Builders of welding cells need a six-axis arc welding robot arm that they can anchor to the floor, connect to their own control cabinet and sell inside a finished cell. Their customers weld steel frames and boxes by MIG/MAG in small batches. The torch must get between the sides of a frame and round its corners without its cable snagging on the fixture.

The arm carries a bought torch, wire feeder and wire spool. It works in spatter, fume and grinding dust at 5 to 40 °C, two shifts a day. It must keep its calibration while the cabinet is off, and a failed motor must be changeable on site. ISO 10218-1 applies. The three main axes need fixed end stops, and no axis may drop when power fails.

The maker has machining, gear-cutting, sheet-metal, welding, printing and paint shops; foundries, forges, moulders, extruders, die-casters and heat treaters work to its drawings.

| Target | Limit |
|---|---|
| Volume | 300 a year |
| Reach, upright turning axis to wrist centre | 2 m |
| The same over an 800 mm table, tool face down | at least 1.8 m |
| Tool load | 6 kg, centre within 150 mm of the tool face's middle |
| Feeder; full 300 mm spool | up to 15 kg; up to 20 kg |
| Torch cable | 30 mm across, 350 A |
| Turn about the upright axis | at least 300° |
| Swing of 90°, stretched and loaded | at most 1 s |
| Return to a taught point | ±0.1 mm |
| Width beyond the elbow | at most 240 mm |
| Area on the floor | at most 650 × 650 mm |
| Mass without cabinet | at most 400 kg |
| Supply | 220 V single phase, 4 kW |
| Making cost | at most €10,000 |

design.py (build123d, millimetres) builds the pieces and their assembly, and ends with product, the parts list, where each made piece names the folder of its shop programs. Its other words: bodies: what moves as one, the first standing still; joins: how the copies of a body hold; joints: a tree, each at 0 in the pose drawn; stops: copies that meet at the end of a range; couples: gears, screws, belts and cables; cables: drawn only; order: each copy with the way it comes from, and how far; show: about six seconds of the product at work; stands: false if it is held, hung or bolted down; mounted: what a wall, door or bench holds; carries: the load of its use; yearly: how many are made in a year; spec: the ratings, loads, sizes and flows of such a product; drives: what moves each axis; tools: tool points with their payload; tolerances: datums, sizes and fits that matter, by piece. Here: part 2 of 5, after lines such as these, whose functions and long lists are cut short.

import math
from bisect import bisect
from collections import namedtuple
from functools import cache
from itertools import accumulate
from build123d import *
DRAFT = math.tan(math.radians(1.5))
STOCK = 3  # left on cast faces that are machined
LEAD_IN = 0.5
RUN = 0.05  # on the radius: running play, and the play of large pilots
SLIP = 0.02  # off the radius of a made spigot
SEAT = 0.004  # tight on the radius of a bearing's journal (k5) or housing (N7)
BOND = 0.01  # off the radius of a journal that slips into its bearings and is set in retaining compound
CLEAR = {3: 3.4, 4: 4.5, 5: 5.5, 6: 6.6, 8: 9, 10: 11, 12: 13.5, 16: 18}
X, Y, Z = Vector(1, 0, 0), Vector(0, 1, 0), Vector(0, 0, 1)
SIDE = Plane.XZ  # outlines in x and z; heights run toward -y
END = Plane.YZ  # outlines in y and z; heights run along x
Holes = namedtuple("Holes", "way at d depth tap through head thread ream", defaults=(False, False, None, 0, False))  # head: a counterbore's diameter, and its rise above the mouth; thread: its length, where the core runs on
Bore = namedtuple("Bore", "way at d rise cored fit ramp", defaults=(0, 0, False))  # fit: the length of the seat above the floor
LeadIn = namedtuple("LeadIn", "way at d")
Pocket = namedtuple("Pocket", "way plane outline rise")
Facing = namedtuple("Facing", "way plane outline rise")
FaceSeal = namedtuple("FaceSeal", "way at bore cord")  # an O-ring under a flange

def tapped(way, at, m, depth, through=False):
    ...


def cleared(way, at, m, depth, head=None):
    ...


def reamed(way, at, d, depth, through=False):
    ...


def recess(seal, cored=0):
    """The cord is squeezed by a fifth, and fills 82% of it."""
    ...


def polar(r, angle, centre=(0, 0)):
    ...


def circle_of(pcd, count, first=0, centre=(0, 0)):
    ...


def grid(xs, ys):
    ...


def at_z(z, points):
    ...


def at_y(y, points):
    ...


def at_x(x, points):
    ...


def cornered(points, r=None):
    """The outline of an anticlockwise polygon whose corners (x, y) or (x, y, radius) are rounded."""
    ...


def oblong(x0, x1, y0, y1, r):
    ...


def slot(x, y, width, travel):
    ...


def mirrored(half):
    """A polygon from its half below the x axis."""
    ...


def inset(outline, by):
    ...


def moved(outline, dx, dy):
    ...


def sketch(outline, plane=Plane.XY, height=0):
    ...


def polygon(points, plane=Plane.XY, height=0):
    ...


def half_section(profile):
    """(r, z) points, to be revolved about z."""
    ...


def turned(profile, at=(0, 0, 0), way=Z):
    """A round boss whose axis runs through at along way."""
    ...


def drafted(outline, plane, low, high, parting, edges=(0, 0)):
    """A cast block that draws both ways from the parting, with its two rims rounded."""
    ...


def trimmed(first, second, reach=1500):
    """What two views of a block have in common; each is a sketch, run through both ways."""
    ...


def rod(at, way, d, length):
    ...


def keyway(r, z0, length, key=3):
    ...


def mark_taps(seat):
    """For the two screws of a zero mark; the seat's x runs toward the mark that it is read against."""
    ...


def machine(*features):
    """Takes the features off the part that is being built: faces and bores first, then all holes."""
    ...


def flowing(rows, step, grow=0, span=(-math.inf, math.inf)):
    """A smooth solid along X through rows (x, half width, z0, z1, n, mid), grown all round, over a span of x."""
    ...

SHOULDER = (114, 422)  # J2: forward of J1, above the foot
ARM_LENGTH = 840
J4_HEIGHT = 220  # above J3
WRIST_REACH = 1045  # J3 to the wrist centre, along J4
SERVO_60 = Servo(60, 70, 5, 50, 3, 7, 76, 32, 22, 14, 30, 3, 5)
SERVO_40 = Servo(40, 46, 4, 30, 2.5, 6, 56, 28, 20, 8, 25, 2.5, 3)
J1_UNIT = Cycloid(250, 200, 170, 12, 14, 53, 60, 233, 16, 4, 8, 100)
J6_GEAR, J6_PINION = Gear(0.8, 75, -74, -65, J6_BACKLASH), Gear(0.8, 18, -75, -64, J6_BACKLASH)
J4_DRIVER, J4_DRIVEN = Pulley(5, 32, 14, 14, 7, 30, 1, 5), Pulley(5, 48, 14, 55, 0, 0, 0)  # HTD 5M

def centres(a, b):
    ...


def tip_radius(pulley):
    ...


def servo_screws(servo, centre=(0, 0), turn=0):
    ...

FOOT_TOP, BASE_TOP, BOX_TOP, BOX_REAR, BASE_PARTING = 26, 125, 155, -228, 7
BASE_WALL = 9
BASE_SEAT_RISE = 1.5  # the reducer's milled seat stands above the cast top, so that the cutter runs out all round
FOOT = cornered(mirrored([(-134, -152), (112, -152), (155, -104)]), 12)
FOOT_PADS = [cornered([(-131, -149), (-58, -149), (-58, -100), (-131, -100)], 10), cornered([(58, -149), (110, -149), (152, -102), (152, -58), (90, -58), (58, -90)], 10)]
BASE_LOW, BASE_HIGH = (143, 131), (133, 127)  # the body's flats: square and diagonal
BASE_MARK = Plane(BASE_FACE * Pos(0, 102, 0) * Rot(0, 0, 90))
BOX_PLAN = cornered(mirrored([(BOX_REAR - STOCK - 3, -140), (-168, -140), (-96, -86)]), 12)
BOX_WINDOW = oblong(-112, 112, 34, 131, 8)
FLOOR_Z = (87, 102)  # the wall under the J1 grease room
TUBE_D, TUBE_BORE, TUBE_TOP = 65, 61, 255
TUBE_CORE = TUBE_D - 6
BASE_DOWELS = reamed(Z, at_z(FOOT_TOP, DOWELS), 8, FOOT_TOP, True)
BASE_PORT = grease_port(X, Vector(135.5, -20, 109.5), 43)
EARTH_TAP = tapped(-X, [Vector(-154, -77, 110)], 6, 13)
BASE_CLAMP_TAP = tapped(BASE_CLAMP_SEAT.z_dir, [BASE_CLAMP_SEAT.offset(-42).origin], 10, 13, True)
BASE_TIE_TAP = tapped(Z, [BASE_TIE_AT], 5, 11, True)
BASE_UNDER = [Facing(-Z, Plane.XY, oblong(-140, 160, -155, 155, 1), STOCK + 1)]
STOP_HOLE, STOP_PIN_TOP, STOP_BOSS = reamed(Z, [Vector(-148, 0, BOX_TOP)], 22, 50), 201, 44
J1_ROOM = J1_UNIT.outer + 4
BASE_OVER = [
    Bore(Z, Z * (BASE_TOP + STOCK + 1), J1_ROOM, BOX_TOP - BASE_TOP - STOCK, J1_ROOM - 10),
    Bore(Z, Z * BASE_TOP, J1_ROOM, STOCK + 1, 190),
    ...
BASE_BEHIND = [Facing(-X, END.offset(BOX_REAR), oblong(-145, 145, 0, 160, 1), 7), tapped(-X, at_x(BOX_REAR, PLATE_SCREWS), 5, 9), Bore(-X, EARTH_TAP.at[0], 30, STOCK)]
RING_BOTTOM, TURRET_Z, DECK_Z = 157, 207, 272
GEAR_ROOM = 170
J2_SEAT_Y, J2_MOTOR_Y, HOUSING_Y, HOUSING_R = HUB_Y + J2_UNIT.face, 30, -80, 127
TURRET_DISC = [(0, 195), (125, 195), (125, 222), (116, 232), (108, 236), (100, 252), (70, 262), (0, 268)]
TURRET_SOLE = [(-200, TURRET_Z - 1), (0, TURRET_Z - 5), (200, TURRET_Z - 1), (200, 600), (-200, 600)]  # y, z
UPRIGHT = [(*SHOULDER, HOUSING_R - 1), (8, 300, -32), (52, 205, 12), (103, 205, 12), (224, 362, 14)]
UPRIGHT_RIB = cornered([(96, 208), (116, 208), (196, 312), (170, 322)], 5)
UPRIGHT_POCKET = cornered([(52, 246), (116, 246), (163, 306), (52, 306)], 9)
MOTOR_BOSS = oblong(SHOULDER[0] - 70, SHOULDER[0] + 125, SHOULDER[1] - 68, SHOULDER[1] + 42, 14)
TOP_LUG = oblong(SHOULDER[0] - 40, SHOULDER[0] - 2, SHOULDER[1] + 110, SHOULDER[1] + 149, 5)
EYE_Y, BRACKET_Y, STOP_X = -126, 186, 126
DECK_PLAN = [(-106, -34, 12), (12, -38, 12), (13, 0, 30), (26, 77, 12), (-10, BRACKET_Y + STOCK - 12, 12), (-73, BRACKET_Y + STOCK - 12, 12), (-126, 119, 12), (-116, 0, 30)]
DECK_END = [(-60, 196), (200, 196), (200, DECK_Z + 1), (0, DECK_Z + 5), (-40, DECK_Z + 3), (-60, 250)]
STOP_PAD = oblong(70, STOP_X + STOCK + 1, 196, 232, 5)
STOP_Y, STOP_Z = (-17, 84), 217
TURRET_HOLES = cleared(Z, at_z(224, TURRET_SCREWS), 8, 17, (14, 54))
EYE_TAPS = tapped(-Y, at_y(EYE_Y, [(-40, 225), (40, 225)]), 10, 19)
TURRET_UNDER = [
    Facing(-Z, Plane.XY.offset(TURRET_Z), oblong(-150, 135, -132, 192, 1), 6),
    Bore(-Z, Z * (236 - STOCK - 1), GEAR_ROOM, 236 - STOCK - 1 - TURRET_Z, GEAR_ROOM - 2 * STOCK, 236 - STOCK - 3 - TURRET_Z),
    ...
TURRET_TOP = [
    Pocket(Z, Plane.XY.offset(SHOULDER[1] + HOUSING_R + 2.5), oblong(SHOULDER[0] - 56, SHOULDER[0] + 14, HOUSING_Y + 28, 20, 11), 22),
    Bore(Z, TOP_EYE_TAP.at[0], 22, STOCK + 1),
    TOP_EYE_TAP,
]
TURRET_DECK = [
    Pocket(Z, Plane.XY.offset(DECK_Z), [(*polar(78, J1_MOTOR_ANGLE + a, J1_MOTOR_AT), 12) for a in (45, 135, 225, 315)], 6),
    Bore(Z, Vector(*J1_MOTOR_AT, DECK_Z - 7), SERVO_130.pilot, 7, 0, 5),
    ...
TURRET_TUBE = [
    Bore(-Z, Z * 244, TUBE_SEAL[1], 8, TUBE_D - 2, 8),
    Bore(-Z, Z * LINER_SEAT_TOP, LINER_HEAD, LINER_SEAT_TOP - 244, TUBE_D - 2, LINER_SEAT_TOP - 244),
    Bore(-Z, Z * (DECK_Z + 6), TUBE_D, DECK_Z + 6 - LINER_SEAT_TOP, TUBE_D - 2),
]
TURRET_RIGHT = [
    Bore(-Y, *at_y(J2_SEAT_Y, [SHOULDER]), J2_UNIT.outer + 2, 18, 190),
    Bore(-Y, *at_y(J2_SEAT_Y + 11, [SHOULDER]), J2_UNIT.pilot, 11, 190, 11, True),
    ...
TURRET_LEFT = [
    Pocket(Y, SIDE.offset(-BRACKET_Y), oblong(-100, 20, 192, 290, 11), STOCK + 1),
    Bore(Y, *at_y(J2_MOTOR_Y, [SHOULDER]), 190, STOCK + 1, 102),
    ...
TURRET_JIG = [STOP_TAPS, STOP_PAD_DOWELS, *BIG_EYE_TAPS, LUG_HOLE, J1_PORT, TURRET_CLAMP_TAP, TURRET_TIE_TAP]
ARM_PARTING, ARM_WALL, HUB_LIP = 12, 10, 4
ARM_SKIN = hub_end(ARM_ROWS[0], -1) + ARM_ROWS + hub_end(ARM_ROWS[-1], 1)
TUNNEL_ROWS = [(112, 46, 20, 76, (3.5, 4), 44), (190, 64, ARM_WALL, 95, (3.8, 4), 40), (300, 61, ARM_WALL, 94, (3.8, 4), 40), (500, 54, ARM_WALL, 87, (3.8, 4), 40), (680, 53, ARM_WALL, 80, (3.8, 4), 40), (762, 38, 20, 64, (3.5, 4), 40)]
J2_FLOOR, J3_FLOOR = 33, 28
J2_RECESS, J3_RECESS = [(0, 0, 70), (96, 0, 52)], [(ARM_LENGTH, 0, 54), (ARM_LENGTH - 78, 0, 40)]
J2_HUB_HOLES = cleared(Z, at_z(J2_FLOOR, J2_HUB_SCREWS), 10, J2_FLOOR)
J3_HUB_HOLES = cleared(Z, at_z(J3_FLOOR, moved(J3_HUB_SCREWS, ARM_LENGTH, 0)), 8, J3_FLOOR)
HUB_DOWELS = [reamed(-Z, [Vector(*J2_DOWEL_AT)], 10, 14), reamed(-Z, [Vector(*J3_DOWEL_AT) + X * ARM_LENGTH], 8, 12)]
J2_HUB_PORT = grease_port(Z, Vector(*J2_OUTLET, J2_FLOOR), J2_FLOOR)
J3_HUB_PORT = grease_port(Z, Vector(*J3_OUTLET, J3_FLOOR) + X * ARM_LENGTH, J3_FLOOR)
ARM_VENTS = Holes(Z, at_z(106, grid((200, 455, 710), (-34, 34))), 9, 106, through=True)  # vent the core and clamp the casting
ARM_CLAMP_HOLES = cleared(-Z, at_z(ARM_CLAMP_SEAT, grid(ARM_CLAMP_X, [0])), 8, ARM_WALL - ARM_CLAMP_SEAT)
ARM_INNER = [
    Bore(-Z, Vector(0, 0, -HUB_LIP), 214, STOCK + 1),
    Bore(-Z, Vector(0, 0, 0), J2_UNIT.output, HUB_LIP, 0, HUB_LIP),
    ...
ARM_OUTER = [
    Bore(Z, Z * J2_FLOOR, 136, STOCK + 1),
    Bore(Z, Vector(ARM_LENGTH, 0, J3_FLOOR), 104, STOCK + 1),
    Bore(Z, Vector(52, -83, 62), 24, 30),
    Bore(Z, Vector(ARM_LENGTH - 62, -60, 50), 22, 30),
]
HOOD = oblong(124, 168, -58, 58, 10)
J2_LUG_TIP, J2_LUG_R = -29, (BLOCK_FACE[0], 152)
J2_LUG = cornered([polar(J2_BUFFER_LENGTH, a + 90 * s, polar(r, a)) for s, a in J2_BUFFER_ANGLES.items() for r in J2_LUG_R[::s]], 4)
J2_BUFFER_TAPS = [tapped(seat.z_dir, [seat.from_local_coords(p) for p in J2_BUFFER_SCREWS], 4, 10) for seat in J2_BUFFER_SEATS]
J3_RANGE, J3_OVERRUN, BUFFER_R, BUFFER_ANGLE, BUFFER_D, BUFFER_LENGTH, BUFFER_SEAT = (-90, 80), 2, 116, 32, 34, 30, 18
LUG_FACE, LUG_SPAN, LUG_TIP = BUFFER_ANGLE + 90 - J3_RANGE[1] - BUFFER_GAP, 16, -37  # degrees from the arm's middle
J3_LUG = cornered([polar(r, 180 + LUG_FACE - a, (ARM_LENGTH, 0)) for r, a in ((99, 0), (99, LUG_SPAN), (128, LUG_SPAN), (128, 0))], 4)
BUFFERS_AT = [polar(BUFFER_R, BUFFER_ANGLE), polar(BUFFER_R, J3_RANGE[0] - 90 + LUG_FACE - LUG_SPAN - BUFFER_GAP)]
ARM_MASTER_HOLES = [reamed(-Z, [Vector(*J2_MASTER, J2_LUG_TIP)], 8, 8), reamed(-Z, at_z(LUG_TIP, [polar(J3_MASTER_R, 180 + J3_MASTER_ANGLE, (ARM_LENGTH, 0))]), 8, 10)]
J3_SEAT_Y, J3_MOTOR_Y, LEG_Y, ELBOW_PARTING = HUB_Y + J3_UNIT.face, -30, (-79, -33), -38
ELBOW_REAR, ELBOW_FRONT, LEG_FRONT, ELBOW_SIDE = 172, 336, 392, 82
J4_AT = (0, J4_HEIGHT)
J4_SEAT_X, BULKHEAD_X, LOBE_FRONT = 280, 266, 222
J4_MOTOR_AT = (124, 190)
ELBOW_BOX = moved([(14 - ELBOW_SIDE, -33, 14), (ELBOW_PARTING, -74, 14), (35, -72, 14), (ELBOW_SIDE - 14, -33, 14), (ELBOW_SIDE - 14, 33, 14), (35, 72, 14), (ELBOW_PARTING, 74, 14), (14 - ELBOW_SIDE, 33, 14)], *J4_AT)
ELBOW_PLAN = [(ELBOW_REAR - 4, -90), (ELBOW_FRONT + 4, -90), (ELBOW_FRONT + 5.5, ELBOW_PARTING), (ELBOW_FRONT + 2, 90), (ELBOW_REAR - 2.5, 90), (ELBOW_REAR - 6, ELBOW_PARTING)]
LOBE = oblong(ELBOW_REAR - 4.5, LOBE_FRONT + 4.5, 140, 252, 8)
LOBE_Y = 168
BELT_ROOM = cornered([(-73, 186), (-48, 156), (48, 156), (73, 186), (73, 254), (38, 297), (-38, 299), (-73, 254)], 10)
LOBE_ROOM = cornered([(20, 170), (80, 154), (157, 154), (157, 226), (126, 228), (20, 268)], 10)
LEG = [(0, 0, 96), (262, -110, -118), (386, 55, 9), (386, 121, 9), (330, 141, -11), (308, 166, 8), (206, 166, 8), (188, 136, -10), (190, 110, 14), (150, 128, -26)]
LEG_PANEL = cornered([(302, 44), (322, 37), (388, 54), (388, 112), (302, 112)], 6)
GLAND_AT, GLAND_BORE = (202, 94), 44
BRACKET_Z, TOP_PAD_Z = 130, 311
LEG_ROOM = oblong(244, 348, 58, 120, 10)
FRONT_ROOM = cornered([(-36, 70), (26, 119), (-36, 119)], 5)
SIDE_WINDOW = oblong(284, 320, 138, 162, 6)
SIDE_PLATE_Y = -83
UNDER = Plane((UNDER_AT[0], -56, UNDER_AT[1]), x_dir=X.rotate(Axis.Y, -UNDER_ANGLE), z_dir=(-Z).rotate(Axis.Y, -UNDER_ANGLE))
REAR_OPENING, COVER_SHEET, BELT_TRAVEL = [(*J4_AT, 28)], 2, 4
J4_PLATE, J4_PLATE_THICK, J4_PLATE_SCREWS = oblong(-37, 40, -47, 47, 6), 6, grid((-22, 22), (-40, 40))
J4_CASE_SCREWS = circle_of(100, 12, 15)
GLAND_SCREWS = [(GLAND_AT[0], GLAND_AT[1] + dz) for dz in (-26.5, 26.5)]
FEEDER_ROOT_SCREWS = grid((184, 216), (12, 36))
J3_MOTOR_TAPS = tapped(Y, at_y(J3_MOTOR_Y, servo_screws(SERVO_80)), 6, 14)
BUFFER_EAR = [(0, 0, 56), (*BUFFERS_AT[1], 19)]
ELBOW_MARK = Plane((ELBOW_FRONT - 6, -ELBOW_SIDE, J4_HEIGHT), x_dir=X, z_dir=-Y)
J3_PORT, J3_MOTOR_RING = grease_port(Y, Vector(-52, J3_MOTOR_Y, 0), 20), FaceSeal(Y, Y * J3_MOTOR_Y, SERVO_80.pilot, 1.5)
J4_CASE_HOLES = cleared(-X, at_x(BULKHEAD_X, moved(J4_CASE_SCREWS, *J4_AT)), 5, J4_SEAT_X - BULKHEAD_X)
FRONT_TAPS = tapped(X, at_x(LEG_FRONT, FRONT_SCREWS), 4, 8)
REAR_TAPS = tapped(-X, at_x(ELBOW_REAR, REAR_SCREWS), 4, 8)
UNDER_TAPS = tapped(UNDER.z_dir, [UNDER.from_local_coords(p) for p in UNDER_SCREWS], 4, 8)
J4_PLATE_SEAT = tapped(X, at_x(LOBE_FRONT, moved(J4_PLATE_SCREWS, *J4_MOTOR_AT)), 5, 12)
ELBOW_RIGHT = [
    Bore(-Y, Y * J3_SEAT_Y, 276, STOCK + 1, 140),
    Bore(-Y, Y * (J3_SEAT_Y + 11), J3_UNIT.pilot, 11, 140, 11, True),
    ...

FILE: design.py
ELBOW_LEFT = [
    Bore(Y, Y * J3_MOTOR_Y, 140, STOCK + 1, 62),
    recess(J3_MOTOR_RING, 62),
    Pocket(Y, SIDE.offset(-ELBOW_SIDE - 2), oblong(LOBE_FRONT, LOBE_FRONT + 24, 124, 268, 11), LOBE_Y - ELBOW_SIDE),
    J3_MOTOR_TAPS,
]
ELBOW_AHEAD = [
    Pocket(X, END.offset(ELBOW_FRONT), oblong(-98, 98, 131.5, 322, 11), 7),
    Pocket(X, END.offset(LEG_FRONT), oblong(-90, 76, 32, 144, 11), 6),
    Bore(X, *at_x(J4_SEAT_X + STOCK + 1, [J4_AT]), 146, ELBOW_FRONT - J4_SEAT_X - STOCK - 1, 136),
    Bore(X, *at_x(J4_SEAT_X, [J4_AT]), 146, STOCK + 1, 80),
    Bore(X, *at_x(BULKHEAD_X - 4, [J4_AT]), 88, J4_SEAT_X - BULKHEAD_X + 4, 80, J4_SEAT_X - BULKHEAD_X + 4),
    J4_CASE_HOLES._replace(way=X, at=at_x(J4_SEAT_X, moved(J4_CASE_SCREWS, *J4_AT)), depth=J4_SEAT_X - BULKHEAD_X + STOCK),
    FRONT_TAPS,
]
ELBOW_BEHIND = [
    Pocket(-X, END.offset(ELBOW_REAR), oblong(-98, 182, 127, 324, 11), 7),
    Bore(-X, *at_x(BULKHEAD_X, [J4_AT]), 116, STOCK + 1, 80),
    Pocket(-X, END.offset(232), oblong(-18, 62, BRACKET_Z - 22, BRACKET_Z, 10.5), 68),
    REAR_TAPS,
]
ELBOW_UNDER = [
    Pocket(UNDER.z_dir, UNDER, oblong(-62, 60, -34, 34, 11), 12),
    Pocket(UNDER.z_dir, UNDER.offset(-44), oblong(-32, 26, -9, 9, 8.5), 44),
    UNDER_TAPS,
]
ELBOW_JIG = [
    J3_PORT,
    J4_PLATE_SEAT,
    mark_taps(ELBOW_MARK),
    tapped(-Z, at_z(BRACKET_Z, FEEDER_ROOT_SCREWS), 8, 17),
    tapped(Y, at_y(LEG_Y[1], [(GLAND_AT[0] + dx, GLAND_AT[1]) for dx in (-26, 26)]), 4, 10),
    tapped(Z, at_z(TOP_PAD_Z, grid((186, 208), (-22, 22))), 4, 7),
]
GLAND = [(20, -40, LEAD_IN), (GLAND_BORE / 2 - 0.1, -40, LEAD_IN), (GLAND_BORE / 2 - 0.1, 0), (31, 0, LEAD_IN), (31, 8, 0.5), (20, 8, 2)]  # lines the harness's way through the leg
GLAND_HOLES = cleared(Z, at_z(8, moved(GLAND_SCREWS, -GLAND_AT[0], -GLAND_AT[1])), 4, 8)
J4_PLATE_BORE = Holes(Z, at_z(J4_PLATE_THICK, [(0, 0)]), SERVO_60.pilot + 0.4, J4_PLATE_THICK, through=True)
J4_PLATE_TAPS = tapped(Z, at_z(J4_PLATE_THICK, servo_screws(SERVO_60)), 5, J4_PLATE_THICK, True)
J4_BELT_X, J4_INPUT_X, J4_FACE_X = 197, 222, 342  # the pulleys' rear faces, the hollow input's end, the output face
J4_BORE, J4_INPUT_D, J4_OUTPUT_D = J4_DRIVEN.bore, 68, 128  # the large-bore unit
J4_PULLEY_SCREWS = circle_of((J4_BORE + J4_INPUT_D) / 2, 6)
J4_PULLEY = [(J4_BORE / 2, 0, LEAD_IN), (tip_radius(J4_DRIVEN), 0), (tip_radius(J4_DRIVEN), J4_DRIVEN.width), (37, J4_DRIVEN.width), (37, 29, LEAD_IN), (J4_INPUT_D / 2, 29, LEAD_IN), (J4_INPUT_D / 2, 25), (J4_BORE / 2, 25)]
J4_PULLEY_HOLES = cleared(-Z, at_z(0, J4_PULLEY_SCREWS), 3, 25)
GUIDE_FLANGE = 32
GUIDE_TUBE = [(25, -178, 1), (J4_BORE / 2 - 0.5, -178, LEAD_IN), (J4_BORE / 2 - 0.5, 0), (GUIDE_FLANGE - SLIP, 0), (GUIDE_FLANGE - SLIP, 3, LEAD_IN), (25, 3, 1)]  # 50 clear for the torch cable

FEEDER_X, FEEDER_Y, FEEDER_TOP, LID_Y = (-168, 56), (30, 150), 318, -75
LID_HINGE, LID_OPEN = (-24, FEEDER_TOP + 7), 160
FEEDER_SHEET = 10
FEEDER_PLATE = cornered([(-140, -66), (70, -66), (130, -6), (230, -6), (230, 50), (70, 110), (-140, 110)], 10)
FEEDER_FEET = grid((-120, 30), (-20, 90))
FEEDER_PLATE_HOLES = cleared(-Z, at_z(0, FEEDER_ROOT_SCREWS), 8, FEEDER_SHEET)
BRACKET_TIE_TAP = tapped(Vector(3, 8, 0).normalized(), [Vector(122, 90.5, FEEDER_SHEET / 2)], 5, 6.5)  # in the edge; ties the two wrist motor leads before J4
FEEDER_FOOT_HOLES = cleared(-Z, at_z(0, FEEDER_FEET), 8, FEEDER_SHEET)

# ---------------------------------------------------------------- Neck
NECK_X, NECK_LENGTH, NECK_R, NECK_FLANGE, NECK_SPIGOT, NECK_BORE = 338, 222, 82, 18, 140, 92
NECK_ROWS = [(x, half, low, high, (n, 2), 0) for x, half, low, high, n in ((8, 80.5, -80.5, 80.5, 2), (24, 80, -80, 76, 2), (45, 77, -79, 64, 2.2), (75, 74, -77, 58, 2.4), (111, 72, -73, 57, 2.4), (150, 73, -72, 60, 2.3), (185, 78, -75, 69, 2.1), (205, 80, -79.5, 78, 2), (214, 80.5, -80.5, 80.5, 2))]
NECK_ROOM = [(x, half, low, high, (2, 2), 0) for x, half, low, high in ((21, 45, -45, 45), (60, 64, -66, 51), (111, 63, -64, 50), (150, 63, -63, 52), (180, 60, -60, 53), (204, 42, -42, 42))]
NECK_SCREWS, ROOT_SCREWS = circle_of(80, 8, 22.5), grid((-39, 39), (-39, 39))
NECK_DOWEL_AT, ROOT_DOWEL_AT = (40, 0), (58, 0)
NECK_RECESS, NECK_FACE = J4_FACE_X - NECK_X, NECK_LENGTH + 4  # the joint faces; the rims beside them stay clear
NECK_TURNED = [(25, NECK_RECESS + 3), (GUIDE_FLANGE, NECK_RECESS + 3), (GUIDE_FLANGE, NECK_RECESS), (J4_OUTPUT_D / 2, NECK_RECESS), (J4_OUTPUT_D / 2, 0, LEAD_IN), (86, 0), (86, NECK_LENGTH - 0.3), (NECK_SPIGOT / 2 - RUN, NECK_LENGTH - 0.3), (NECK_SPIGOT / 2 - RUN, NECK_FACE, LEAD_IN), (NECK_BORE / 2, NECK_FACE), (NECK_BORE / 2, NECK_FLANGE), (25, NECK_FLANGE)]
NECK_HOLES = cleared(X, at_x(NECK_FLANGE, NECK_SCREWS), 6, NECK_FLANGE - NECK_RECESS)
NECK_TAPS = tapped(X, at_x(NECK_FACE, ROOT_SCREWS), 8, 16)
NECK_DOWELS = [reamed(-X, at_x(NECK_RECESS, [NECK_DOWEL_AT]), 6, 9), reamed(X, at_x(NECK_FACE, [ROOT_DOWEL_AT]), 6, 8)]
NECK_MARK = Plane((9, -NECK_R - 1, 0), x_dir=-X, z_dir=-Y)
NECK_PADS = [oblong(x, x + 15, -NECK_R - 1, -66, 2) for x in (1.5, NECK_LENGTH - 17)]

# ---------------------------------------------------------------- Forearm and covers; the origin is the wrist centre
ROOT_X = NECK_X + NECK_LENGTH - WRIST_REACH
FORK_Y, BEAM_Y, BAY_Y, TIP_Y, FOREARM_Y, COVER_Y = 56, 46, 54, 65, 84, 101
TIP_R = 55
FOREARM = [(0, 0, TIP_R), (-45, 455, -400), (-405, 41, 46), (-463, 38, 16), (-447, -44, 19), (-222, -435, -400)]
COVER_SCREWS = [(-470, 44), (-451, -56), (-321, 73), (-329, -40), (-163, 58), (-166, -32), polar(48.5, 58), polar(48.5, -58)]
RIM, COVER_BOSS = 6, 11
SLOT_SIDE = cornered([(-420, -100), (80, -100), (80, 110), (-243, 110), (-283, 26, 6), (-420, 26)], 14)  # open under both wrist motors' plugs
SLOT_PLAN = cornered(mirrored([(-440, -BEAM_Y), (-150, -BEAM_Y), (-126, -FORK_Y), (90, -FORK_Y)]), 16)
ROOT_ROOM = cornered([(-457, -47), (-389, -47), (-294, 25), (-272, 69, 4), (-410, 79), (-457, 52)], 6)
ROOT_WALL, ROOT_FACE_X = 26, ROOT_X + NECK_FACE - NECK_LENGTH
DRIVER_WAYS = [oblong(*sorted((s * 30, s * BEAM_Y)), 15, 48, 5) for s in (-1, 1)]  # a long bit reaches the root's screws from the fork, straight between the beams
ROOT_HOLES = cleared(X, at_x(ROOT_X + ROOT_WALL, ROOT_SCREWS), 8, ROOT_X + ROOT_WALL - ROOT_FACE_X)
ROOT_DOWEL = reamed(-X, at_x(ROOT_FACE_X, [ROOT_DOWEL_AT]), 6, 10)
J5_MOTOR_AT, J6_MOTOR_AT, IDLER_AT = (-358, 47), (-404, 47), (-185, 12)
J5_PAD_Y, J6_PAD_Y = -66, 60
WRIST_PLATE_THICK = 4
MOTOR_PLATE = cornered([(-40, -39), (31, -39), (31, -20), (22, -10), (22, 22), (-22, 22), (-40, 8)], 4)
MOTOR_PLATE_SCREWS = [(-31, -2), (-14, -31), (21, -31)]
MOTOR_PLATE_BORE = Holes(Z, at_z(WRIST_PLATE_THICK, [(0, 0)]), SERVO_40.pilot + 0.4, WRIST_PLATE_THICK, through=True)
MOTOR_PLATE_TAPS = tapped(Z, at_z(WRIST_PLATE_THICK, servo_screws(SERVO_40)), 4, WRIST_PLATE_THICK, True)
MOTOR_PLATE_SLOTS = [slot(*p, CLEAR[4], BELT_TRAVEL) for p in MOTOR_PLATE_SCREWS]
IDLER_SEAT, IDLER_SCREWS, IDLER_CUP = oblong(-43, 43, -14, 14, 6), [(-33, 0), (33, 0)], 25
J5_PILOT, CAP_D, TIP_ROOM = 72, 68, 89
FORK_BORES = {s: Bore(Y * s, Y * s * (FORK_Y - 1), d, TIP_Y - FORK_Y + 1, 0, TIP_Y - FORK_Y + 1) for s, d in ((-1, J5_PILOT), (1, CAP_D))}  # finished in line, in one holding
J5_MARK_X = TIP_R - 1  # J5 is mastered with the torch square to the forearm
FORK_MARK = Plane((J5_MARK_X, -FORK_Y - 5, 0), x_dir=Y, z_dir=X)
FORK_MARK_TAPS = mark_taps(FORK_MARK)
TIP_SCREWS = circle_of(80, 8, 0)
CAP_SCREWS = circle_of(78, 4, 45)
IDLER_TAPS = tapped(Y, at_y(J6_PAD_Y, moved(IDLER_SCREWS, *IDLER_AT)), 4, 9)
# Two holes through both beams screw the casting to its fixture; the pair that opens into the fork is then plugged
ROOT_CLAMP_HOLES = [cleared(Y * s, at_y(s * BAY_Y, [(-432, -15)]), 6, 16) for s in (-1, 1)]
FORK_CLAMP_TAPS = [tapped(Y * s, at_y(s * (TIP_Y + 2), [(-90, 0)]), 8, TIP_Y + 2 - FORK_Y, True) for s in (-1, 1)]
WRIST_MOTORS = {-1: (J5_MOTOR_AT, J5_PAD_Y), 1: (J6_MOTOR_AT, J6_PAD_Y)}


def motor_plate_taps(s):
    motor, pad = WRIST_MOTORS[s]
    return tapped(Y * s, at_y(pad, moved(MOTOR_PLATE_SCREWS, *motor)), 4, abs(pad) - BEAM_Y, True)


def bay_features(s):
    """What is machined on the right (-1) and left (1) side of the forearm."""
    way, (motor, pad) = Y * s, WRIST_MOTORS[s]
    features = [
        Facing(way, SIDE.offset(-s * FOREARM_Y), oblong(-500, 60, -70, 92, 1), STOCK + 1),
        Bore(way, way * TIP_Y, TIP_ROOM, FOREARM_Y - TIP_Y),
        FORK_BORES[s],
        Pocket(way, SIDE.offset(-pad), moved(cornered([(-44, -43), (35, -43), (35, -18), (24, 24), (-24, 24), (-44, 10)], 5.5), *motor), FOREARM_Y - abs(pad)),
        Pocket(way, SIDE.offset(-s * (BEAM_Y - 1)), moved(oblong(-23.5, 23.5, -21.5, 21.5, 5.5), *motor), abs(pad) - BEAM_Y + 1),
        tapped(way, at_y(s * FOREARM_Y, COVER_SCREWS), 4, 9),
        *[Pocket(way, SIDE.offset(-s * (y - 8)), oblong(ROOT_X + ROOT_WALL, ROOT_X + ROOT_WALL + 14, z - 13, z + 13, 6.5), FOREARM_Y - y + 8) for y, z in ROOT_SCREWS[2:]],
        motor_plate_taps(s),
        tapped(way, at_y(s * TIP_Y, CAP_SCREWS if s > 0 else TIP_SCREWS), 3, TIP_Y - FORK_Y, True),
    ]
    idler = [
        Pocket(way, SIDE.offset(-pad), moved(oblong(-50, 50, -20, 20, 5.5), *IDLER_AT), 8),
        Pocket(way, SIDE.offset(-51), slot(*IDLER_AT, IDLER_CUP + 2, BELT_TRAVEL), pad - 51 + STOCK),
        IDLER_TAPS,
    ]
    mark_flat = [Pocket(way, SIDE.offset(FORK_Y - 1), oblong(J5_MARK_X, J5_MARK_X + 18, -26, 26, 8.5), FOREARM_Y - FORK_Y + 1)]
    return features + (idler if s > 0 else mark_flat)


FOREARM_ROOT = [Bore(-X, X * ROOT_X, 176, 7, 70), Bore(-X, X * ROOT_FACE_X, NECK_SPIGOT, ROOT_FACE_X - ROOT_X, 70, ROOT_FACE_X - ROOT_X), ROOT_HOLES._replace(way=-X, at=at_x(ROOT_FACE_X, ROOT_SCREWS)), ROOT_DOWEL]
COVER_WALL, COVER_RISE, COVER_SEAT = 4, COVER_Y - FOREARM_Y, 6
COVER_CROWN = [(-490, 6, 0), (-410, 14, 0), (-320, 15, 0), (-270, COVER_RISE, 0), (-215, COVER_RISE, 6), (65, COVER_RISE, 6)]  # x, height, fall toward the upper edge
COVER_RIBS = [((-428, -30), (-376, 34)), ((-403, -30), (-339, 46)), ((-379, -31), (-308, 51))]


def cover_features(s):
    way = Y * s
    return [Facing(-way, SIDE, oblong(-500, 60, -70, 92, 1), STOCK)], [cleared(way, at_y(s * COVER_SEAT, COVER_SCREWS), 4, COVER_SEAT, (8, COVER_RISE))]


BEARING_698, BEARING_608, BEARING_6000, BEARING_6806 = (8, 19, 6), (8, 22, 7), (10, 26, 8), (30, 42, 7)
FORK_BEARING_Y = 64
BEARING_CAP = [(25, FORK_Y, LEAD_IN), (CAP_D / 2 - SLIP, FORK_Y, LEAD_IN), (CAP_D / 2 - SLIP, TIP_Y), (43.5, TIP_Y), (43.5, 69, LEAD_IN), (25.5, 69), (25.5, 73, LEAD_IN), (19, 73), (19, 71), (21 - SEAT, 71), (21 - SEAT, 63, LEAD_IN), (25, 63)]
CAP_HOLES = cleared(Z, at_z(69, CAP_SCREWS), 3, 4)
IDLER_SHAFT = [(0, -7.5), (5.2, -7.5, 0.3), (5.2, -6), (4 - BOND, -6), (4 - BOND, 32.5, LEAD_IN), (0, 32.5)]
IDLER_KEY = (4, 11, 20)  # the shaft's radius, where the key begins, its length
IDLER_KEYWAY = keyway(*IDLER_KEY)
IDLER_ENDS, IDLER_FLANGE, IDLER_BORE_DEPTH = (-4.5, 7.5), 4, 13
FLANGE_698 = (22, 1.5)  # an F698 enters the seat from each end, and their flanges locate the idler both ways
IDLER_BORE = Bore(Z, Z * (IDLER_ENDS[1] - IDLER_BORE_DEPTH), BEARING_698[1] - 2 * SEAT, IDLER_BORE_DEPTH, 0, IDLER_BORE_DEPTH)
IDLER_LEAD_IN = LeadIn(-Z, Z * IDLER_ENDS[0], IDLER_BORE.d)
IDLER_SLOTS = [Pocket(Z, Plane.XY.offset(-0.5), slot(*p, CLEAR[4], BELT_TRAVEL), IDLER_FLANGE + 0.5) for p in IDLER_SCREWS]

# ---------------------------------------------------------------- Wrist; the tool points down z
WRIST_Y, WRIST_BOTTOM, WRIST_PLATE_Z, FLANGE_Z = 54, -92, -104, -107
CLAMP_GAP = 0.2  # between plate and body: the plate's screws clamp the flange bearing's outer ring
WRIST_PLAN = cornered(mirrored([(-53, -26), (-36, -WRIST_Y + 0.8), (0, -WRIST_Y, 60), (36, -WRIST_Y + 0.8), (53, -26)]), 9)
WRIST_PLATE = cornered(mirrored([(-53, -26), (-36, -WRIST_Y + 0.5), (36, -WRIST_Y + 0.5), (53, -26)]), 9)
WRIST_SIDE = [(-60, -94), (0, -96), (60, -94), (60, -68), (40, -54), (0, -52), (-40, -54), (-60, -68)]
DRIVE_EAR, GEAR_EAR = [(0, 0, 37), (-28, -70, 5), (0, -72, 5), (28, -70, 5)], [(0, 0, 24), (-22, -70, 5), (0, -72, 5), (22, -70, 5)]
DRIVE_EAR_PLAN = [(-48, -54.5), (0, -57), (48, -54.5), (48, -30), (0, -27), (-48, -30)]
EAR_WEB = [(0, 0, 30), (0, -66, 5), (29, -64, 5), (J5_MARK_X - 5, -14, 5), (J5_MARK_X - 5, 14, 5)]  # carries J5's zero mark
EAR_WEB_PLAN = [(-48, -55.6), (0, -57), (56, -55.5), (56, -43), (0, -41), (-48, -43)]
WRIST_MARK = Plane((J5_MARK_X, 5 - WRIST_Y, 0), x_dir=-Y, z_dir=X)
GEAR_EAR_PLAN = cornered([(-30, 55), (-28, 36), (-14, 21.5), (0, 20.5, 40), (14, 21.5), (28, 36), (30, 55), (0, 57, 40)], 3)
PINION_Y = centres(J6_GEAR, J6_PINION)
J5_FACE_Y, EAR_Y, J5_OUTPUT_D, J5_BODY = -39, -32, 66, 42  # the unit's output stands deep in the ear
J5_OUTPUT_SCREWS = [polar(28.5, a) for a in range(0, 181, 36)]
TRUNNION_SCREWS = circle_of(39, 4, 45)
WRIST_PLATE_SCREWS = [polar(48.5, corner + a) for corner in (45, 135, 225, 315) for a in (-13, 0, 13)]
CROSS_ROLLER, CROSS_ROLLER_Z, J6_SEAL, LINER_SEAL, LINER_SEAL_Z = (50, 80, 13), -90, (72, 85, 7), (35, 42, 4), -101.5
WRIST_RING = FaceSeal(-Z, Z * WRIST_BOTTOM, CROSS_ROLLER[1], 1.5)
MITRE_MODULE, MITRE_TEETH, MITRE_BACK = 1.25, 18, 18
PINION_BEARINGS = (-58, -51, -25)  # two at the pinion, one at the mitre gear
MITRE_BEARINGS = (PINION_Y + MITRE_BACK, PINION_Y + MITRE_BACK + 18)  # sealed; the inner one takes 1.5 kN at J6's peak, of its 1.96 kN static
SHIM = 0.5  # under the sleeve and under the trunnion, chosen in steps of 0.02 to set the mitres
SLEEVE_D, SLEEVE_THROW, SLEEVE_FOOT, SLEEVE_LOCK_Z = 26, 0.2, PINION_BEARINGS[0] - 0.5, -35
SLEEVE_AT = Vector(SLEEVE_THROW, PINION_Y, 0)
SLEEVE_LOCK = tapped(X, [Vector(25.5, PINION_Y, SLEEVE_LOCK_Z)], 5, 12.5, True)
SLEEVE_WINDOW = Holes(Y, [Vector(SLEEVE_THROW, WRIST_Y, SLEEVE_LOCK_Z)], 10, 5, through=True)  # a pin through it turns the sleeve
WRIST_PORTS = [tapped(X, [Vector(24, PINION_Y, 0)], 6, 11.2, True), tapped(Z, [Vector(-27, 0, -53.2)], 6, 8.8, True)]  # grease goes in at the mitres, and out over the J6 gear
MITRE_PIN = 15  # from the apex
LINER_SEAT = 38
EAR_HOLES = cleared(Y, at_y(EAR_Y, J5_OUTPUT_SCREWS), 4, EAR_Y - J5_FACE_Y)
WRIST_UNDER = [
    Facing(-Z, Plane.XY.offset(WRIST_BOTTOM + CLAMP_GAP), oblong(-62, 62, -60, 60, 1), 5),
    Bore(-Z, Z * (CROSS_ROLLER_Z + CROSS_ROLLER[2]), CROSS_ROLLER[1], 15, 0, 15 - 0.8 * WRIST_RING.cord),
    recess(WRIST_RING, CROSS_ROLLER[1] - 1),
    Bore(-Z, Z * -62, 70, 15),
    Bore(-Z, Z * -50, LINER_SEAT, 12, 0, 12),
    tapped(-Z, at_z(WRIST_BOTTOM + CLAMP_GAP, WRIST_PLATE_SCREWS), 4, 9),
]
WRIST_OVER = [
    Pocket(Z, Plane.XY.offset(-6), oblong(-50, 50, EAR_Y, EAR_Y + 22, 10.5), 43),
    Bore(Z, SLEEVE_AT + Z * (SLEEVE_FOOT - SHIM), SLEEVE_D, 24 - SLEEVE_FOOT + SHIM, 0, 24 - SLEEVE_FOOT + SHIM),
    Bore(Z, SLEEVE_AT + Z * -77, 18, 77 + SLEEVE_FOOT),
]
WRIST_RIGHT = [Facing(-Y, SIDE.offset(WRIST_Y), oblong(-50, 56, -80, 42, 1), 4), Bore(-Y, Y * J5_FACE_Y, J5_OUTPUT_D, WRIST_Y + J5_FACE_Y, 0, WRIST_Y + J5_FACE_Y), EAR_HOLES._replace(way=-Y, at=at_y(J5_FACE_Y, J5_OUTPUT_SCREWS), depth=12)]
TRUNNION_D = BEARING_6806[0]
WRIST_LEFT = [Facing(Y, SIDE.offset(-WRIST_Y), oblong(-36, 36, -80, 30, 1), 4), Bore(Y, Y * (WRIST_Y - 11), TRUNNION_D, 11, 0, 11), tapped(Y, at_y(WRIST_Y, TRUNNION_SCREWS), 3, 6)]
WRIST_JIG = [SLEEVE_LOCK, SLEEVE_WINDOW, *WRIST_PORTS, mark_taps(WRIST_MARK)]
PLATE_MARK = Plane((-53, 0, WRIST_PLATE_Z + 5), x_dir=-Z, z_dir=-X)
WRIST_PLATE_SPIGOT = [(0, 0, CROSS_ROLLER[1] / 2 - SLIP)]
WRIST_PLATE_HOLES = cleared(-Z, at_z(WRIST_PLATE_Z + 3, WRIST_PLATE_SCREWS), 4, 9, (7.5, 4))
WRIST_PLATE_BORES = [Bore(-Z, Z * (WRIST_PLATE_Z + 8), J6_SEAL[1], 8, 0, 8), Bore(-Z, Z * (CROSS_ROLLER_Z + 0.5), 74, 6.5)]
TRUNNION_SEAT, TRUNNION_END = BEARING_6000[1] / 2 - SEAT, MITRE_BEARINGS[1] + BEARING_6000[2]
TRUNNION = [
    (TRUNNION_SEAT, 51, 0.3), (TRUNNION_D / 2 - SLIP, 51, LEAD_IN), (TRUNNION_D / 2 - SLIP, WRIST_Y + SHIM), (23, WRIST_Y + SHIM), (23, 59, LEAD_IN), (16.3, 59), (16.3, FORK_BEARING_Y), (TRUNNION_D / 2 - BOND, FORK_BEARING_Y), (TRUNNION_D / 2 - BOND, TRUNNION_END, LEAD_IN),
    (TRUNNION_SEAT, TRUNNION_END, 0.3), (TRUNNION_SEAT, MITRE_BEARINGS[1]), (11.5, MITRE_BEARINGS[1]), (11.5, MITRE_BEARINGS[0] + BEARING_6000[2]), (TRUNNION_SEAT, MITRE_BEARINGS[0] + BEARING_6000[2]),
]
TRUNNION_HOLES = cleared(Z, at_z(59, TRUNNION_SCREWS), 3, 59 - WRIST_Y - SHIM)
MITRE_SHIM, MITRE_SHIM_BORE, MITRE_SHIM_HOLES = [(0, 0, 23.5)], [(0, 0, TRUNNION_D / 2 + 0.2)], cleared(Z, at_z(SHIM, TRUNNION_SCREWS), 3, SHIM)
MITRE_JOURNAL, MITRE_END = BEARING_6000[0] / 2 - BOND, 91.5
MITRE_SHAFT = [(0, PINION_Y + 8), (4, PINION_Y + 8, LEAD_IN), (4, MITRE_BEARINGS[0]), (MITRE_JOURNAL, MITRE_BEARINGS[0], 0.2), (MITRE_JOURNAL, MITRE_END, 0.3), (0, MITRE_END)]
MITRE_KEY = (5, 82, 8)
MITRE_KEYWAY, MITRE_SHAFT_HOLE, MITRE_END_TAP = keyway(*MITRE_KEY), reamed(X, [Vector(4, 0, PINION_Y + MITRE_PIN)], 3, 8, True), tapped(Z, [Z * MITRE_END], 4, 10)
MITRE_SPACER = [(5.05, MITRE_BEARINGS[0] + BEARING_6000[2]), (7, MITRE_BEARINGS[0] + BEARING_6000[2], 0.2), (7, MITRE_BEARINGS[1], 0.2), (5.05, MITRE_BEARINGS[1])]
PINION_JOURNAL, PINION_HOLE = BEARING_608[0] / 2 - BOND, reamed(X, [Vector(4, 0, -MITRE_PIN)], 3, 8, True)
PINION_SHAFT = [(0, J6_PINION.z0), (8, J6_PINION.z0, 0.3), (8, J6_PINION.z1, 0.3), (5.2, J6_PINION.z1), (5.2, PINION_BEARINGS[0]), (PINION_JOURNAL, PINION_BEARINGS[0]), (PINION_JOURNAL, -8, LEAD_IN), (0, -8)]
SLEEVE_SEAT, SLEEVE_LAND, SLEEVE_TOP = BEARING_608[1] / 2 - SEAT, PINION_BEARINGS[1] + BEARING_608[2], PINION_BEARINGS[2] + BEARING_608[2]
PINION_SPACER = [(4.05, SLEEVE_LAND), (5.5, SLEEVE_LAND, 0.2), (5.5, PINION_BEARINGS[2], 0.2), (4.05, PINION_BEARINGS[2])]
SLEEVE_GROUND, SLEEVE_TURNED = SLEEVE_D / 2 - BOND, SLEEVE_D / 2 + SLEEVE_THROW + 0.07
PINION_SLEEVE = [(SLEEVE_SEAT, SLEEVE_FOOT, 0.3), (SLEEVE_TURNED, SLEEVE_FOOT, 0.8), (SLEEVE_TURNED, SLEEVE_TOP, 0.8), (SLEEVE_SEAT, SLEEVE_TOP, 0.3), (SLEEVE_SEAT, PINION_BEARINGS[2]), (9.5, PINION_BEARINGS[2]), (9.5, SLEEVE_LAND), (SLEEVE_SEAT, SLEEVE_LAND)]
SLEEVE_PIN_HOLES = [Bore(Vector(*polar(1, a)), *at_z(SLEEVE_LOCK_Z, [polar(11.5, a)]), 3, 2) for a in (55, 85, 115)]  # blind, drill point and all: grease stands inside the sleeve

WRIST_BORE = 36
WRIST_LINER = [(16, -107, 0.3), (LINER_SEAL[0] / 2, -107, 0.8), (LINER_SEAL[0] / 2, -64), (22, -64, 0.3), (22, -62), (LINER_SEAT / 2 + 0.025, -62), (LINER_SEAT / 2 + 0.025, -52, LEAD_IN), (16, -52, 2)]
J6_GEAR_SCREWS, TOOL_SCREWS = circle_of(43, 6), circle_of(64, 6)
J6_GEAR_BLANK = [(WRIST_BORE / 2, -79), (25 - SLIP, -79, 0.3), (25 - SLIP, -77), (28, -77), (28, J6_GEAR.z0), (30.8, J6_GEAR.z0, 0.3), (30.8, J6_GEAR.z1, 0.3), (WRIST_BORE / 2, J6_GEAR.z1, 1)]
J6_GEAR_HOLES = cleared(Z, at_z(-68.5, J6_GEAR_SCREWS), 3, 10.5, (6, 4))
# Tool flange: pilots of 55 and 45, six blind M4 and an index pin of 4 H7 on a circle of 64; a hollow flange, to which ISO 9409-1 gives no size.
TOOL_FLANGE = [(22.5, -110, LEAD_IN), (27.5 - SLIP, -110, LEAD_IN), (27.5 - SLIP, FLANGE_Z), (36, FLANGE_Z, LEAD_IN), (36, -91.5, 1), (28, -91.5), (28, CROSS_ROLLER_Z), (25, CROSS_ROLLER_Z), (25, -79.3, LEAD_IN), (WRIST_BORE / 2, -79.3), (WRIST_BORE / 2, LINER_SEAL_Z), (LINER_SEAL[1] / 2, LINER_SEAL_Z), (LINER_SEAL[1] / 2, -106, LEAD_IN), (22.5, -106)]
FLANGE_GEAR_TAPS = tapped(Z, at_z(-79.3, J6_GEAR_SCREWS), 3, 10)
FLANGE_TOOL_TAPS = tapped(-Z, at_z(FLANGE_Z, TOOL_SCREWS), 4, 10.5)
MOUNT_Z, MOUNT_SCREWS = -134, circle_of(86, 8, 22.5)
TORCH_PINS = [Vector(*polar(32, 30), FLANGE_Z), Vector(*polar(43, 0), MOUNT_Z)]  # clock the adapter on the flange, and the mount on the adapter
UPPER_PIN_HOLES, LOWER_PIN_HOLES = ([reamed(way, [p], 4, 6) for p in TORCH_PINS] for way in (-Z, Z))
ADAPTER_MARK = Plane((0, 46.5, -117), x_dir=Z, z_dir=Y)
ADAPTER_FLAT = Facing(Y, SIDE.offset(-ADAPTER_MARK.origin.Y), oblong(-14, 14, MOUNT_Z, FLANGE_Z, 1), 2)
TORCH_ADAPTER = [(WRIST_BORE / 2, MOUNT_Z + 3), (25, MOUNT_Z + 3), (25, MOUNT_Z, LEAD_IN), (48, MOUNT_Z, 1), (48, -112, 1), (44, -112), (44, FLANGE_Z, LEAD_IN), (27.5, FLANGE_Z, LEAD_IN), (27.5, -111), (WRIST_BORE / 2, -111)]
ADAPTER_HOLES = cleared(-Z, at_z(-118, TOOL_SCREWS), 4, 11, (8, 17))
ADAPTER_TAPS = tapped(-Z, at_z(MOUNT_Z, MOUNT_SCREWS), 4, 10)
TORCH_BEND_Z, TORCH_BEND_R, TORCH_BEND, TORCH_D = -392, 70, 34, 19
TORCH_STRAIGHT, TORCH_NUT, TORCH_HOLDER, TORCH_TIP = 55, 20, 34, 29
TORCH_END = Pos(-TORCH_BEND_R, 0, TORCH_BEND_Z) * Rot(0, TORCH_BEND, 0) * Pos(TORCH_BEND_R, 0, -TORCH_STRAIGHT) * Rot(180, 0, 0)  # z runs on toward the arc


# ================================================================ Castings
def octagon(square, diagonal, r):
    short = diagonal * math.sqrt(2) - square
    return cornered(mirrored([(-square, -short), (-short, -square), (short, -square), (square, -short)]), r)


@cache
def base_body():
    with BuildPart() as base:
        add(drafted(FOOT, Plane.XY, BASE_PARTING - 1, FOOT_TOP, BASE_PARTING, (0, 3)))
        for pad in FOOT_PADS:
            foot = drafted(pad, Plane.XY, -STOCK, BASE_PARTING, BASE_PARTING)
            add([foot, foot.mirror(Plane.XZ)])
        loft([sketch(octagon(*BASE_LOW, 14), height=FOOT_TOP - 8), sketch(octagon(*BASE_HIGH, 12), height=BASE_TOP + STOCK)], ruled=True)
        split(bisect_by=Plane.XY.offset(BASE_TOP - BASE_SEAT_RISE), keep=Keep.BOTTOM)
        add(drafted([(0, 0, J1_UNIT.outer / 2)], Plane.XY, BASE_TOP - BASE_SEAT_RISE, BASE_TOP + STOCK, BASE_PARTING))
        with BuildPart():
            add(drafted(BOX_PLAN, Plane.XY, BASE_PARTING - 2, BOX_TOP, BASE_PARTING, (0, 5)))
            add(turned([(0, BASE_TOP), (J1_ROOM / 2 - 4, BASE_TOP), (J1_ROOM / 2 - 2.5, BOX_TOP + 1), (0, BOX_TOP + 1)]), mode=Mode.SUBTRACT)
    return base.part


@cache
def base_room():
    """Cable room under the grease room's floor, and the connector box."""
    with BuildPart() as room:
        loft([sketch(octagon(108, 96, 20), height=-12), sketch(octagon(112, 100, 20), height=FOOT_TOP - 2), sketch(octagon(BASE_LOW[0] - 12, BASE_LOW[1] - 11, 14), height=FOOT_TOP + 10), sketch(octagon(BASE_HIGH[0] - 7, BASE_HIGH[1] - 9, 12), height=FLOOR_Z[0])], ruled=True)
        revolve(half_section([(0, 80), (TUBE_CORE / 2, 80), (TUBE_CORE / 2, FLOOR_Z[1] + STOCK), (95, FLOOR_Z[1] + STOCK), (95, BASE_TOP + 10), (0, BASE_TOP + 10)]), Axis.Z)
        extrude(sketch(cornered(mirrored([(BOX_REAR + 14, -126), (-172, -126), (-156, -110)]), 4), height=16), BOX_TOP - BASE_WALL - 16)
        extrude(sketch(cornered(mirrored([(-170, -112), (-112, -72), (-60, -50)]), 6), height=16), FLOOR_Z[0] - 18)
        extrude(sketch(BOX_WINDOW, END, BOX_REAR - 12), 40)
        add(rod(STOP_HOLE.at[0], -Z, STOP_BOSS, STOP_HOLE.depth + 14), mode=Mode.SUBTRACT)
    return room.part


def make_base():
    with BuildPart() as base:
        add(base_body())
        add(base_room(), mode=Mode.SUBTRACT)
        machine(*BASE_UNDER, *BASE_OVER, *BASE_BEHIND, BASE_DOWELS, STOP_HOLE, BASE_PORT, EARTH_TAP, BASE_CLAMP_TAP, BASE_TIE_TAP, mark_taps(BASE_MARK))
    return base.part


@cache
def turret_body():
    with BuildPart() as turret:
        revolve(half_section(TURRET_DISC), Axis.Z)
        add(trimmed(sketch(DECK_PLAN), polygon(DECK_END, END)))
        add(drafted(UPRIGHT, SIDE, -J2_MOTOR_Y + 10, -HOUSING_Y - 12, 0, (8, 3)))
        add(turned([(0, -J2_MOTOR_Y - STOCK), (98, -J2_MOTOR_Y - STOCK), (HOUSING_R + 1.5, -10), (HOUSING_R + 2, 0), (HOUSING_R, -HOUSING_Y, 1.5), (0, -HOUSING_Y)], *at_y(0, [SHOULDER]), -Y))
        add(drafted(MOTOR_BOSS, SIDE, -J2_MOTOR_Y + 1, 0, 0, (4, 0)))
        add(drafted(UPRIGHT_RIB, SIDE, 40, -HOUSING_Y - 1, 0, (0, 2)))
        add(drafted(TOP_LUG, SIDE, -4, -HOUSING_Y - 2, 0, (2, 2)))
        add([turned([(0, 60), (17, 60), (14, -EYE_Y + STOCK), (0, -EYE_Y + STOCK)], (p.X, 0, p.Z), -Y) for p in EYE_TAPS.at])
        add(drafted(STOP_PAD, SIDE, -STOP_Y[1] - 2, 2 - STOP_Y[0], 0, (2, 2)))
        extrude(polygon(TURRET_SOLE, END), 300, both=True, mode=Mode.INTERSECT)
    return turret.part


@cache
def turret_room():
    """Grease room behind the J2 reducer, gear room and the upright's pocket."""
    gears, tube = GEAR_ROOM / 2 - STOCK, TUBE_D / 2 - 1
    with BuildPart() as room:
        add(turned([(0, -45), (51, -45), (51, -6), (95, -6, 6), (95, -J2_SEAT_Y + STOCK), (119, -J2_SEAT_Y + STOCK), (120, 90), (0, 90)], *at_y(0, [SHOULDER]), -Y))
        revolve(half_section([(0, 196), (gears, 196), (gears, 236 - STOCK), (tube, 236 - STOCK), (tube, DECK_Z + 12), (0, DECK_Z + 12)]), Axis.Z)
        add(drafted(UPRIGHT_POCKET, SIDE, -J2_MOTOR_Y - 45, 48, 0))
    return room.part


def make_turret():
    with BuildPart() as turret:
        add(turret_body())
        add(turret_room(), mode=Mode.SUBTRACT)
        machine(*TURRET_UNDER, *TURRET_TUBE, *TURRET_DECK, *TURRET_TOP, TURRET_HOLES, *TURRET_RIGHT, *TURRET_LEFT, *TURRET_JIG)
    return turret.part


def j3_lug():
    return drafted(J3_LUG, Plane.XY, LUG_TIP, ARM_PARTING - 3, ARM_PARTING, (2, 0))


@cache
def arm_body():
    with BuildPart() as arm:
        add(flowing(ARM_SKIN, 24), clean=False)
        for x, r in ((0, 96), (ARM_LENGTH, 75)):  # the reducers' seats
            add(turned([(0, -HUB_LIP - STOCK), (r - 1, -HUB_LIP - STOCK), (r, ARM_PARTING - 2), (0, ARM_PARTING - 2)], X * x), clean=False)
        add([drafted(HOOD, Plane.XY, 70, 111, ARM_PARTING, (0, 3)), j3_lug()], clean=False)
        add(drafted(J2_LUG, Plane.XY, J2_LUG_TIP, ARM_PARTING - 3, ARM_PARTING, (2, 0)), clean=False)
    return arm.part


def hub_recess(outline, floor):
    return drafted(inset(outline, -3), Plane.XY, floor + STOCK, 125, 125, (2, 0))


@cache
def arm_room():
    """The hubs' recesses and the cable tunnel between them."""
    with BuildPart() as room:
        add(flowing(TUNNEL_ROWS, 40), clean=False)
        add([hub_recess(J2_RECESS, J2_FLOOR), hub_recess(J3_RECESS, J3_FLOOR)], clean=False)
    return room.part


def make_lower_arm():
    with BuildPart() as arm:
        add(arm_body(), clean=False)
        add(arm_room(), mode=Mode.SUBTRACT, clean=False)
        machine(*ARM_INNER, *ARM_OUTER, J2_HUB_HOLES, J3_HUB_HOLES, J2_HUB_PORT, J3_HUB_PORT, ARM_VENTS, ARM_CLAMP_HOLES, *HUB_DOWELS, *ARM_MASTER_HOLES, *J2_BUFFER_TAPS)
    return arm.part


@cache
def elbow_body():
    parting = -ELBOW_PARTING
    with BuildPart() as elbow:
        add(trimmed(sketch(ELBOW_BOX, END), polygon(ELBOW_PLAN)))
        add(drafted(LOBE, SIDE, -LOBE_Y, -40, parting, (4, 0)))
        add(drafted(LEG, SIDE, -LEG_Y[1], -LEG_Y[0], parting, (3, 5)))
        add(turned([(0, -J3_MOTOR_Y - STOCK), (62, -J3_MOTOR_Y - STOCK), (66, 34), (97, 34, 2), (99, parting), (97.5, -J3_SEAT_Y + STOCK), (0, -J3_SEAT_Y + STOCK)], way=-Y))
        loft([sketch(oblong(244.2, LEG_FRONT + 3.8, 44.2, 130.3, 4), SIDE, parting + 2), sketch(oblong(244, LEG_FRONT + 4, 44, 130.5, 4), SIDE, parting), sketch(oblong(247, LEG_FRONT + 1.5, 118, 128, 4), SIDE, -58)], ruled=True)  # gusset
        add(drafted(oblong(ELBOW_REAR - 3, ELBOW_FRONT + 3, BRACKET_Z - 9, 170, 5), SIDE, -52, parting + 2, parting))  # feeder pad
        add(drafted(oblong(178, 216, 290, TOP_PAD_Z + 0.5, 3), SIDE, -30, parting + 1, parting))
        add(drafted(oblong(264, 339, 120, 178, 6), SIDE, parting - 2, -SIDE_PLATE_Y + 2, parting))
        add(drafted(LEG_PANEL, SIDE, 60, 2 - LEG_Y[0], parting, (0, 1.5)))
        add(drafted(BUFFER_EAR, SIDE, parting - 2, STOCK - J3_SEAT_Y - 0.5, parting))
        for at, r, y in ((GLAND_AT, 31, SIDE_PLATE_Y - 2), (BUFFERS_AT[0], BUFFER_D / 2 + 1, J3_SEAT_Y - STOCK)):
            add(turned([(0, -LEG_Y[1]), (r + 0.7, -LEG_Y[1]), (r + 1.2, parting), (r, -y), (0, -y)], *at_y(0, [at]), -Y))
        split(bisect_by=Plane((LEG_FRONT, LEG_Y[0], 112), z_dir=(46, -80, -26)), keep=Keep.BOTTOM)  # the leg's lower corner
    return elbow.part


@cache
def elbow_room():
    """Belt room, reducer room and motor window."""
    with BuildPart() as room:
        extrude(sketch(BELT_ROOM, END, ELBOW_REAR - 14), BULKHEAD_X - STOCK - ELBOW_REAR + 14)
        extrude(sketch(LOBE_ROOM, END, ELBOW_REAR - 12), LOBE_FRONT - 8 - ELBOW_REAR + 12)
        extrude(sketch(slot(*J4_MOTOR_AT, 58, BELT_TRAVEL), END, LOBE_FRONT - 12), 20)
        add(turned([(0, 250), (40, 250), (40, J4_SEAT_X + STOCK), (68, J4_SEAT_X + STOCK), (68, ELBOW_FRONT + 14), (0, ELBOW_FRONT + 14)], Z * J4_HEIGHT, X))
    return room.part


@cache
def leg_room():
    """The hollow of the leg."""
    with BuildPart() as room:
        extrude(sketch(LEG_ROOM, SIDE, 41), 29)
        loft([sketch(oblong(256, 347, 64, 119.5, 3), SIDE, 44), sketch(oblong(258, 346, 112, 119, 3), SIDE, -16)], ruled=True)
        extrude(sketch(FRONT_ROOM, END, 330), LEG_FRONT + 12 - 330)
        extrude(sketch(SIDE_WINDOW, SIDE, 56), 38)
        extrude(sketch(oblong(288, 316, 100, 158, 6), SIDE, 57), 12)
    return room.part


@cache
def j3_room():
    """Grease room behind the J3 reducer."""
    return turned([(0, 15), (31, 15), (31, 50), (70, 50, 5), (70, 100), (0, 100)], way=-Y)


def make_elbow_housing():
    with BuildPart() as elbow:
        add(elbow_body())
        add([elbow_room(), leg_room(), j3_room()], mode=Mode.SUBTRACT)
        machine(*ELBOW_RIGHT, *ELBOW_LEFT, *ELBOW_AHEAD, *ELBOW_BEHIND, *ELBOW_UNDER, *ELBOW_JIG)
    return elbow.part


def drawn_end(profile, x, way, plane):
    """A flange about x whose end face, which looks along way, has draft from the parting."""
    slope = way * 100 * DRAFT
    with BuildPart() as flange:
        add(turned(profile, way=X))
        extrude(polygon([(x, 0), (x - slope, 100), (x + 20 * way, 100), (x + 20 * way, -100), (x - slope, -100)], plane), 100, both=True, mode=Mode.SUBTRACT)
    return flange.part


@cache
def neck_body():
    with BuildPart() as neck:
        add(flowing(NECK_ROWS, 12), clean=False)
        add(drawn_end([(0, -9), (NECK_R, -9), (NECK_R, 11), (NECK_R - 6, 14), (0, 14)], -4, -1, SIDE), clean=False)
        add(drawn_end([(0, NECK_LENGTH - 11), (NECK_R - 6, NECK_LENGTH - 11), (NECK_R, NECK_LENGTH - 9), (NECK_R, NECK_LENGTH + 1.5), (NECK_SPIGOT / 2 + STOCK, NECK_LENGTH + 3.5), (NECK_SPIGOT / 2 + STOCK, NECK_LENGTH + 12), (0, NECK_LENGTH + 12)], NECK_LENGTH + 7.5, 1, SIDE), clean=False)
        for pad in NECK_PADS:  # the rear one is for the zero mark
            add(drafted(pad, Plane.XY, -15, 15, 0), clean=False)
    return neck.part


@cache
def neck_room():
    return flowing(NECK_ROOM, 20).fuse(rod(X * -16, X, 44, 42), rod(X * 190, X, NECK_BORE - 2 * STOCK, 46))


def make_neck():
    with BuildPart() as neck:
        add(neck_body(), clean=False)
        add(neck_room(), mode=Mode.SUBTRACT, clean=False)
        add(turned(NECK_TURNED, way=X), mode=Mode.INTERSECT, clean=False)
        machine(NECK_HOLES, NECK_TAPS, *NECK_DOWELS, mark_taps(NECK_MARK))
    return neck.part


def bay(s):
    """The belt bay of one side, with the bosses and pads that stand in it."""
    plane, pad = SIDE.offset(0), J6_PAD_Y if s > 0 else -J5_PAD_Y
    with BuildPart() as room:
        add(drafted(inset(FOREARM, RIM), plane, BAY_Y, FOREARM_Y + 6, FOREARM_Y + 6, (3, 0)))
        extrude(polygon([(-156, BAY_Y - 1), (70, BAY_Y - 1), (70, TIP_Y + 2), (-130, TIP_Y + 2)], Plane.XY).mirror(Plane.XZ), 100, both=True, mode=Mode.SUBTRACT)
        add([drafted([(x, z, COVER_BOSS / 2)], plane, BAY_Y - 2, FOREARM_Y + 7, BAY_Y - 2) for x, z in COVER_SCREWS], mode=Mode.SUBTRACT)
        pads = [moved(oblong(-42, 33, -41, 40, 6), *(J6_MOTOR_AT if s > 0 else J5_MOTOR_AT))] + [moved(oblong(-46, 46, -17, 17, 6), *IDLER_AT)] * (s > 0)
        add([drafted(outline, plane, BAY_Y - 2, pad + 2, BAY_Y - 2) for outline in pads], mode=Mode.SUBTRACT)
    return room.part.mirror(Plane.XZ) if s > 0 else room.part


@cache
def forearm_body():
    raw = FOREARM_Y + STOCK
    with BuildPart() as forearm:
        add(drafted(inset(FOREARM, -FOREARM_Y * DRAFT), SIDE, -raw, raw, 0))
        add(drawn_end([(0, ROOT_X - 9), (NECK_R, ROOT_X - 9), (NECK_R, ROOT_X + 22), (NECK_R - 9, ROOT_X + 44), (48, ROOT_X + 100), (0, ROOT_X + 100)], ROOT_X - 4, -1, Plane.XY))
        add([bay(1), bay(-1)], mode=Mode.SUBTRACT)
    return forearm.part


@cache
def forearm_room():
    """The gap between the beams, the motor room and the way of the torch cable."""
    with BuildPart() as room:
        add(trimmed(sketch(SLOT_SIDE, SIDE), sketch(SLOT_PLAN)))
        extrude(sketch(ROOT_ROOM, SIDE), BEAM_Y + 1, both=True)
        add(rod(X * (ROOT_X - 14), X, 70, 50))
        for way in DRIVER_WAYS:
            extrude(sketch(way, END, -310), 60)
    return room.part
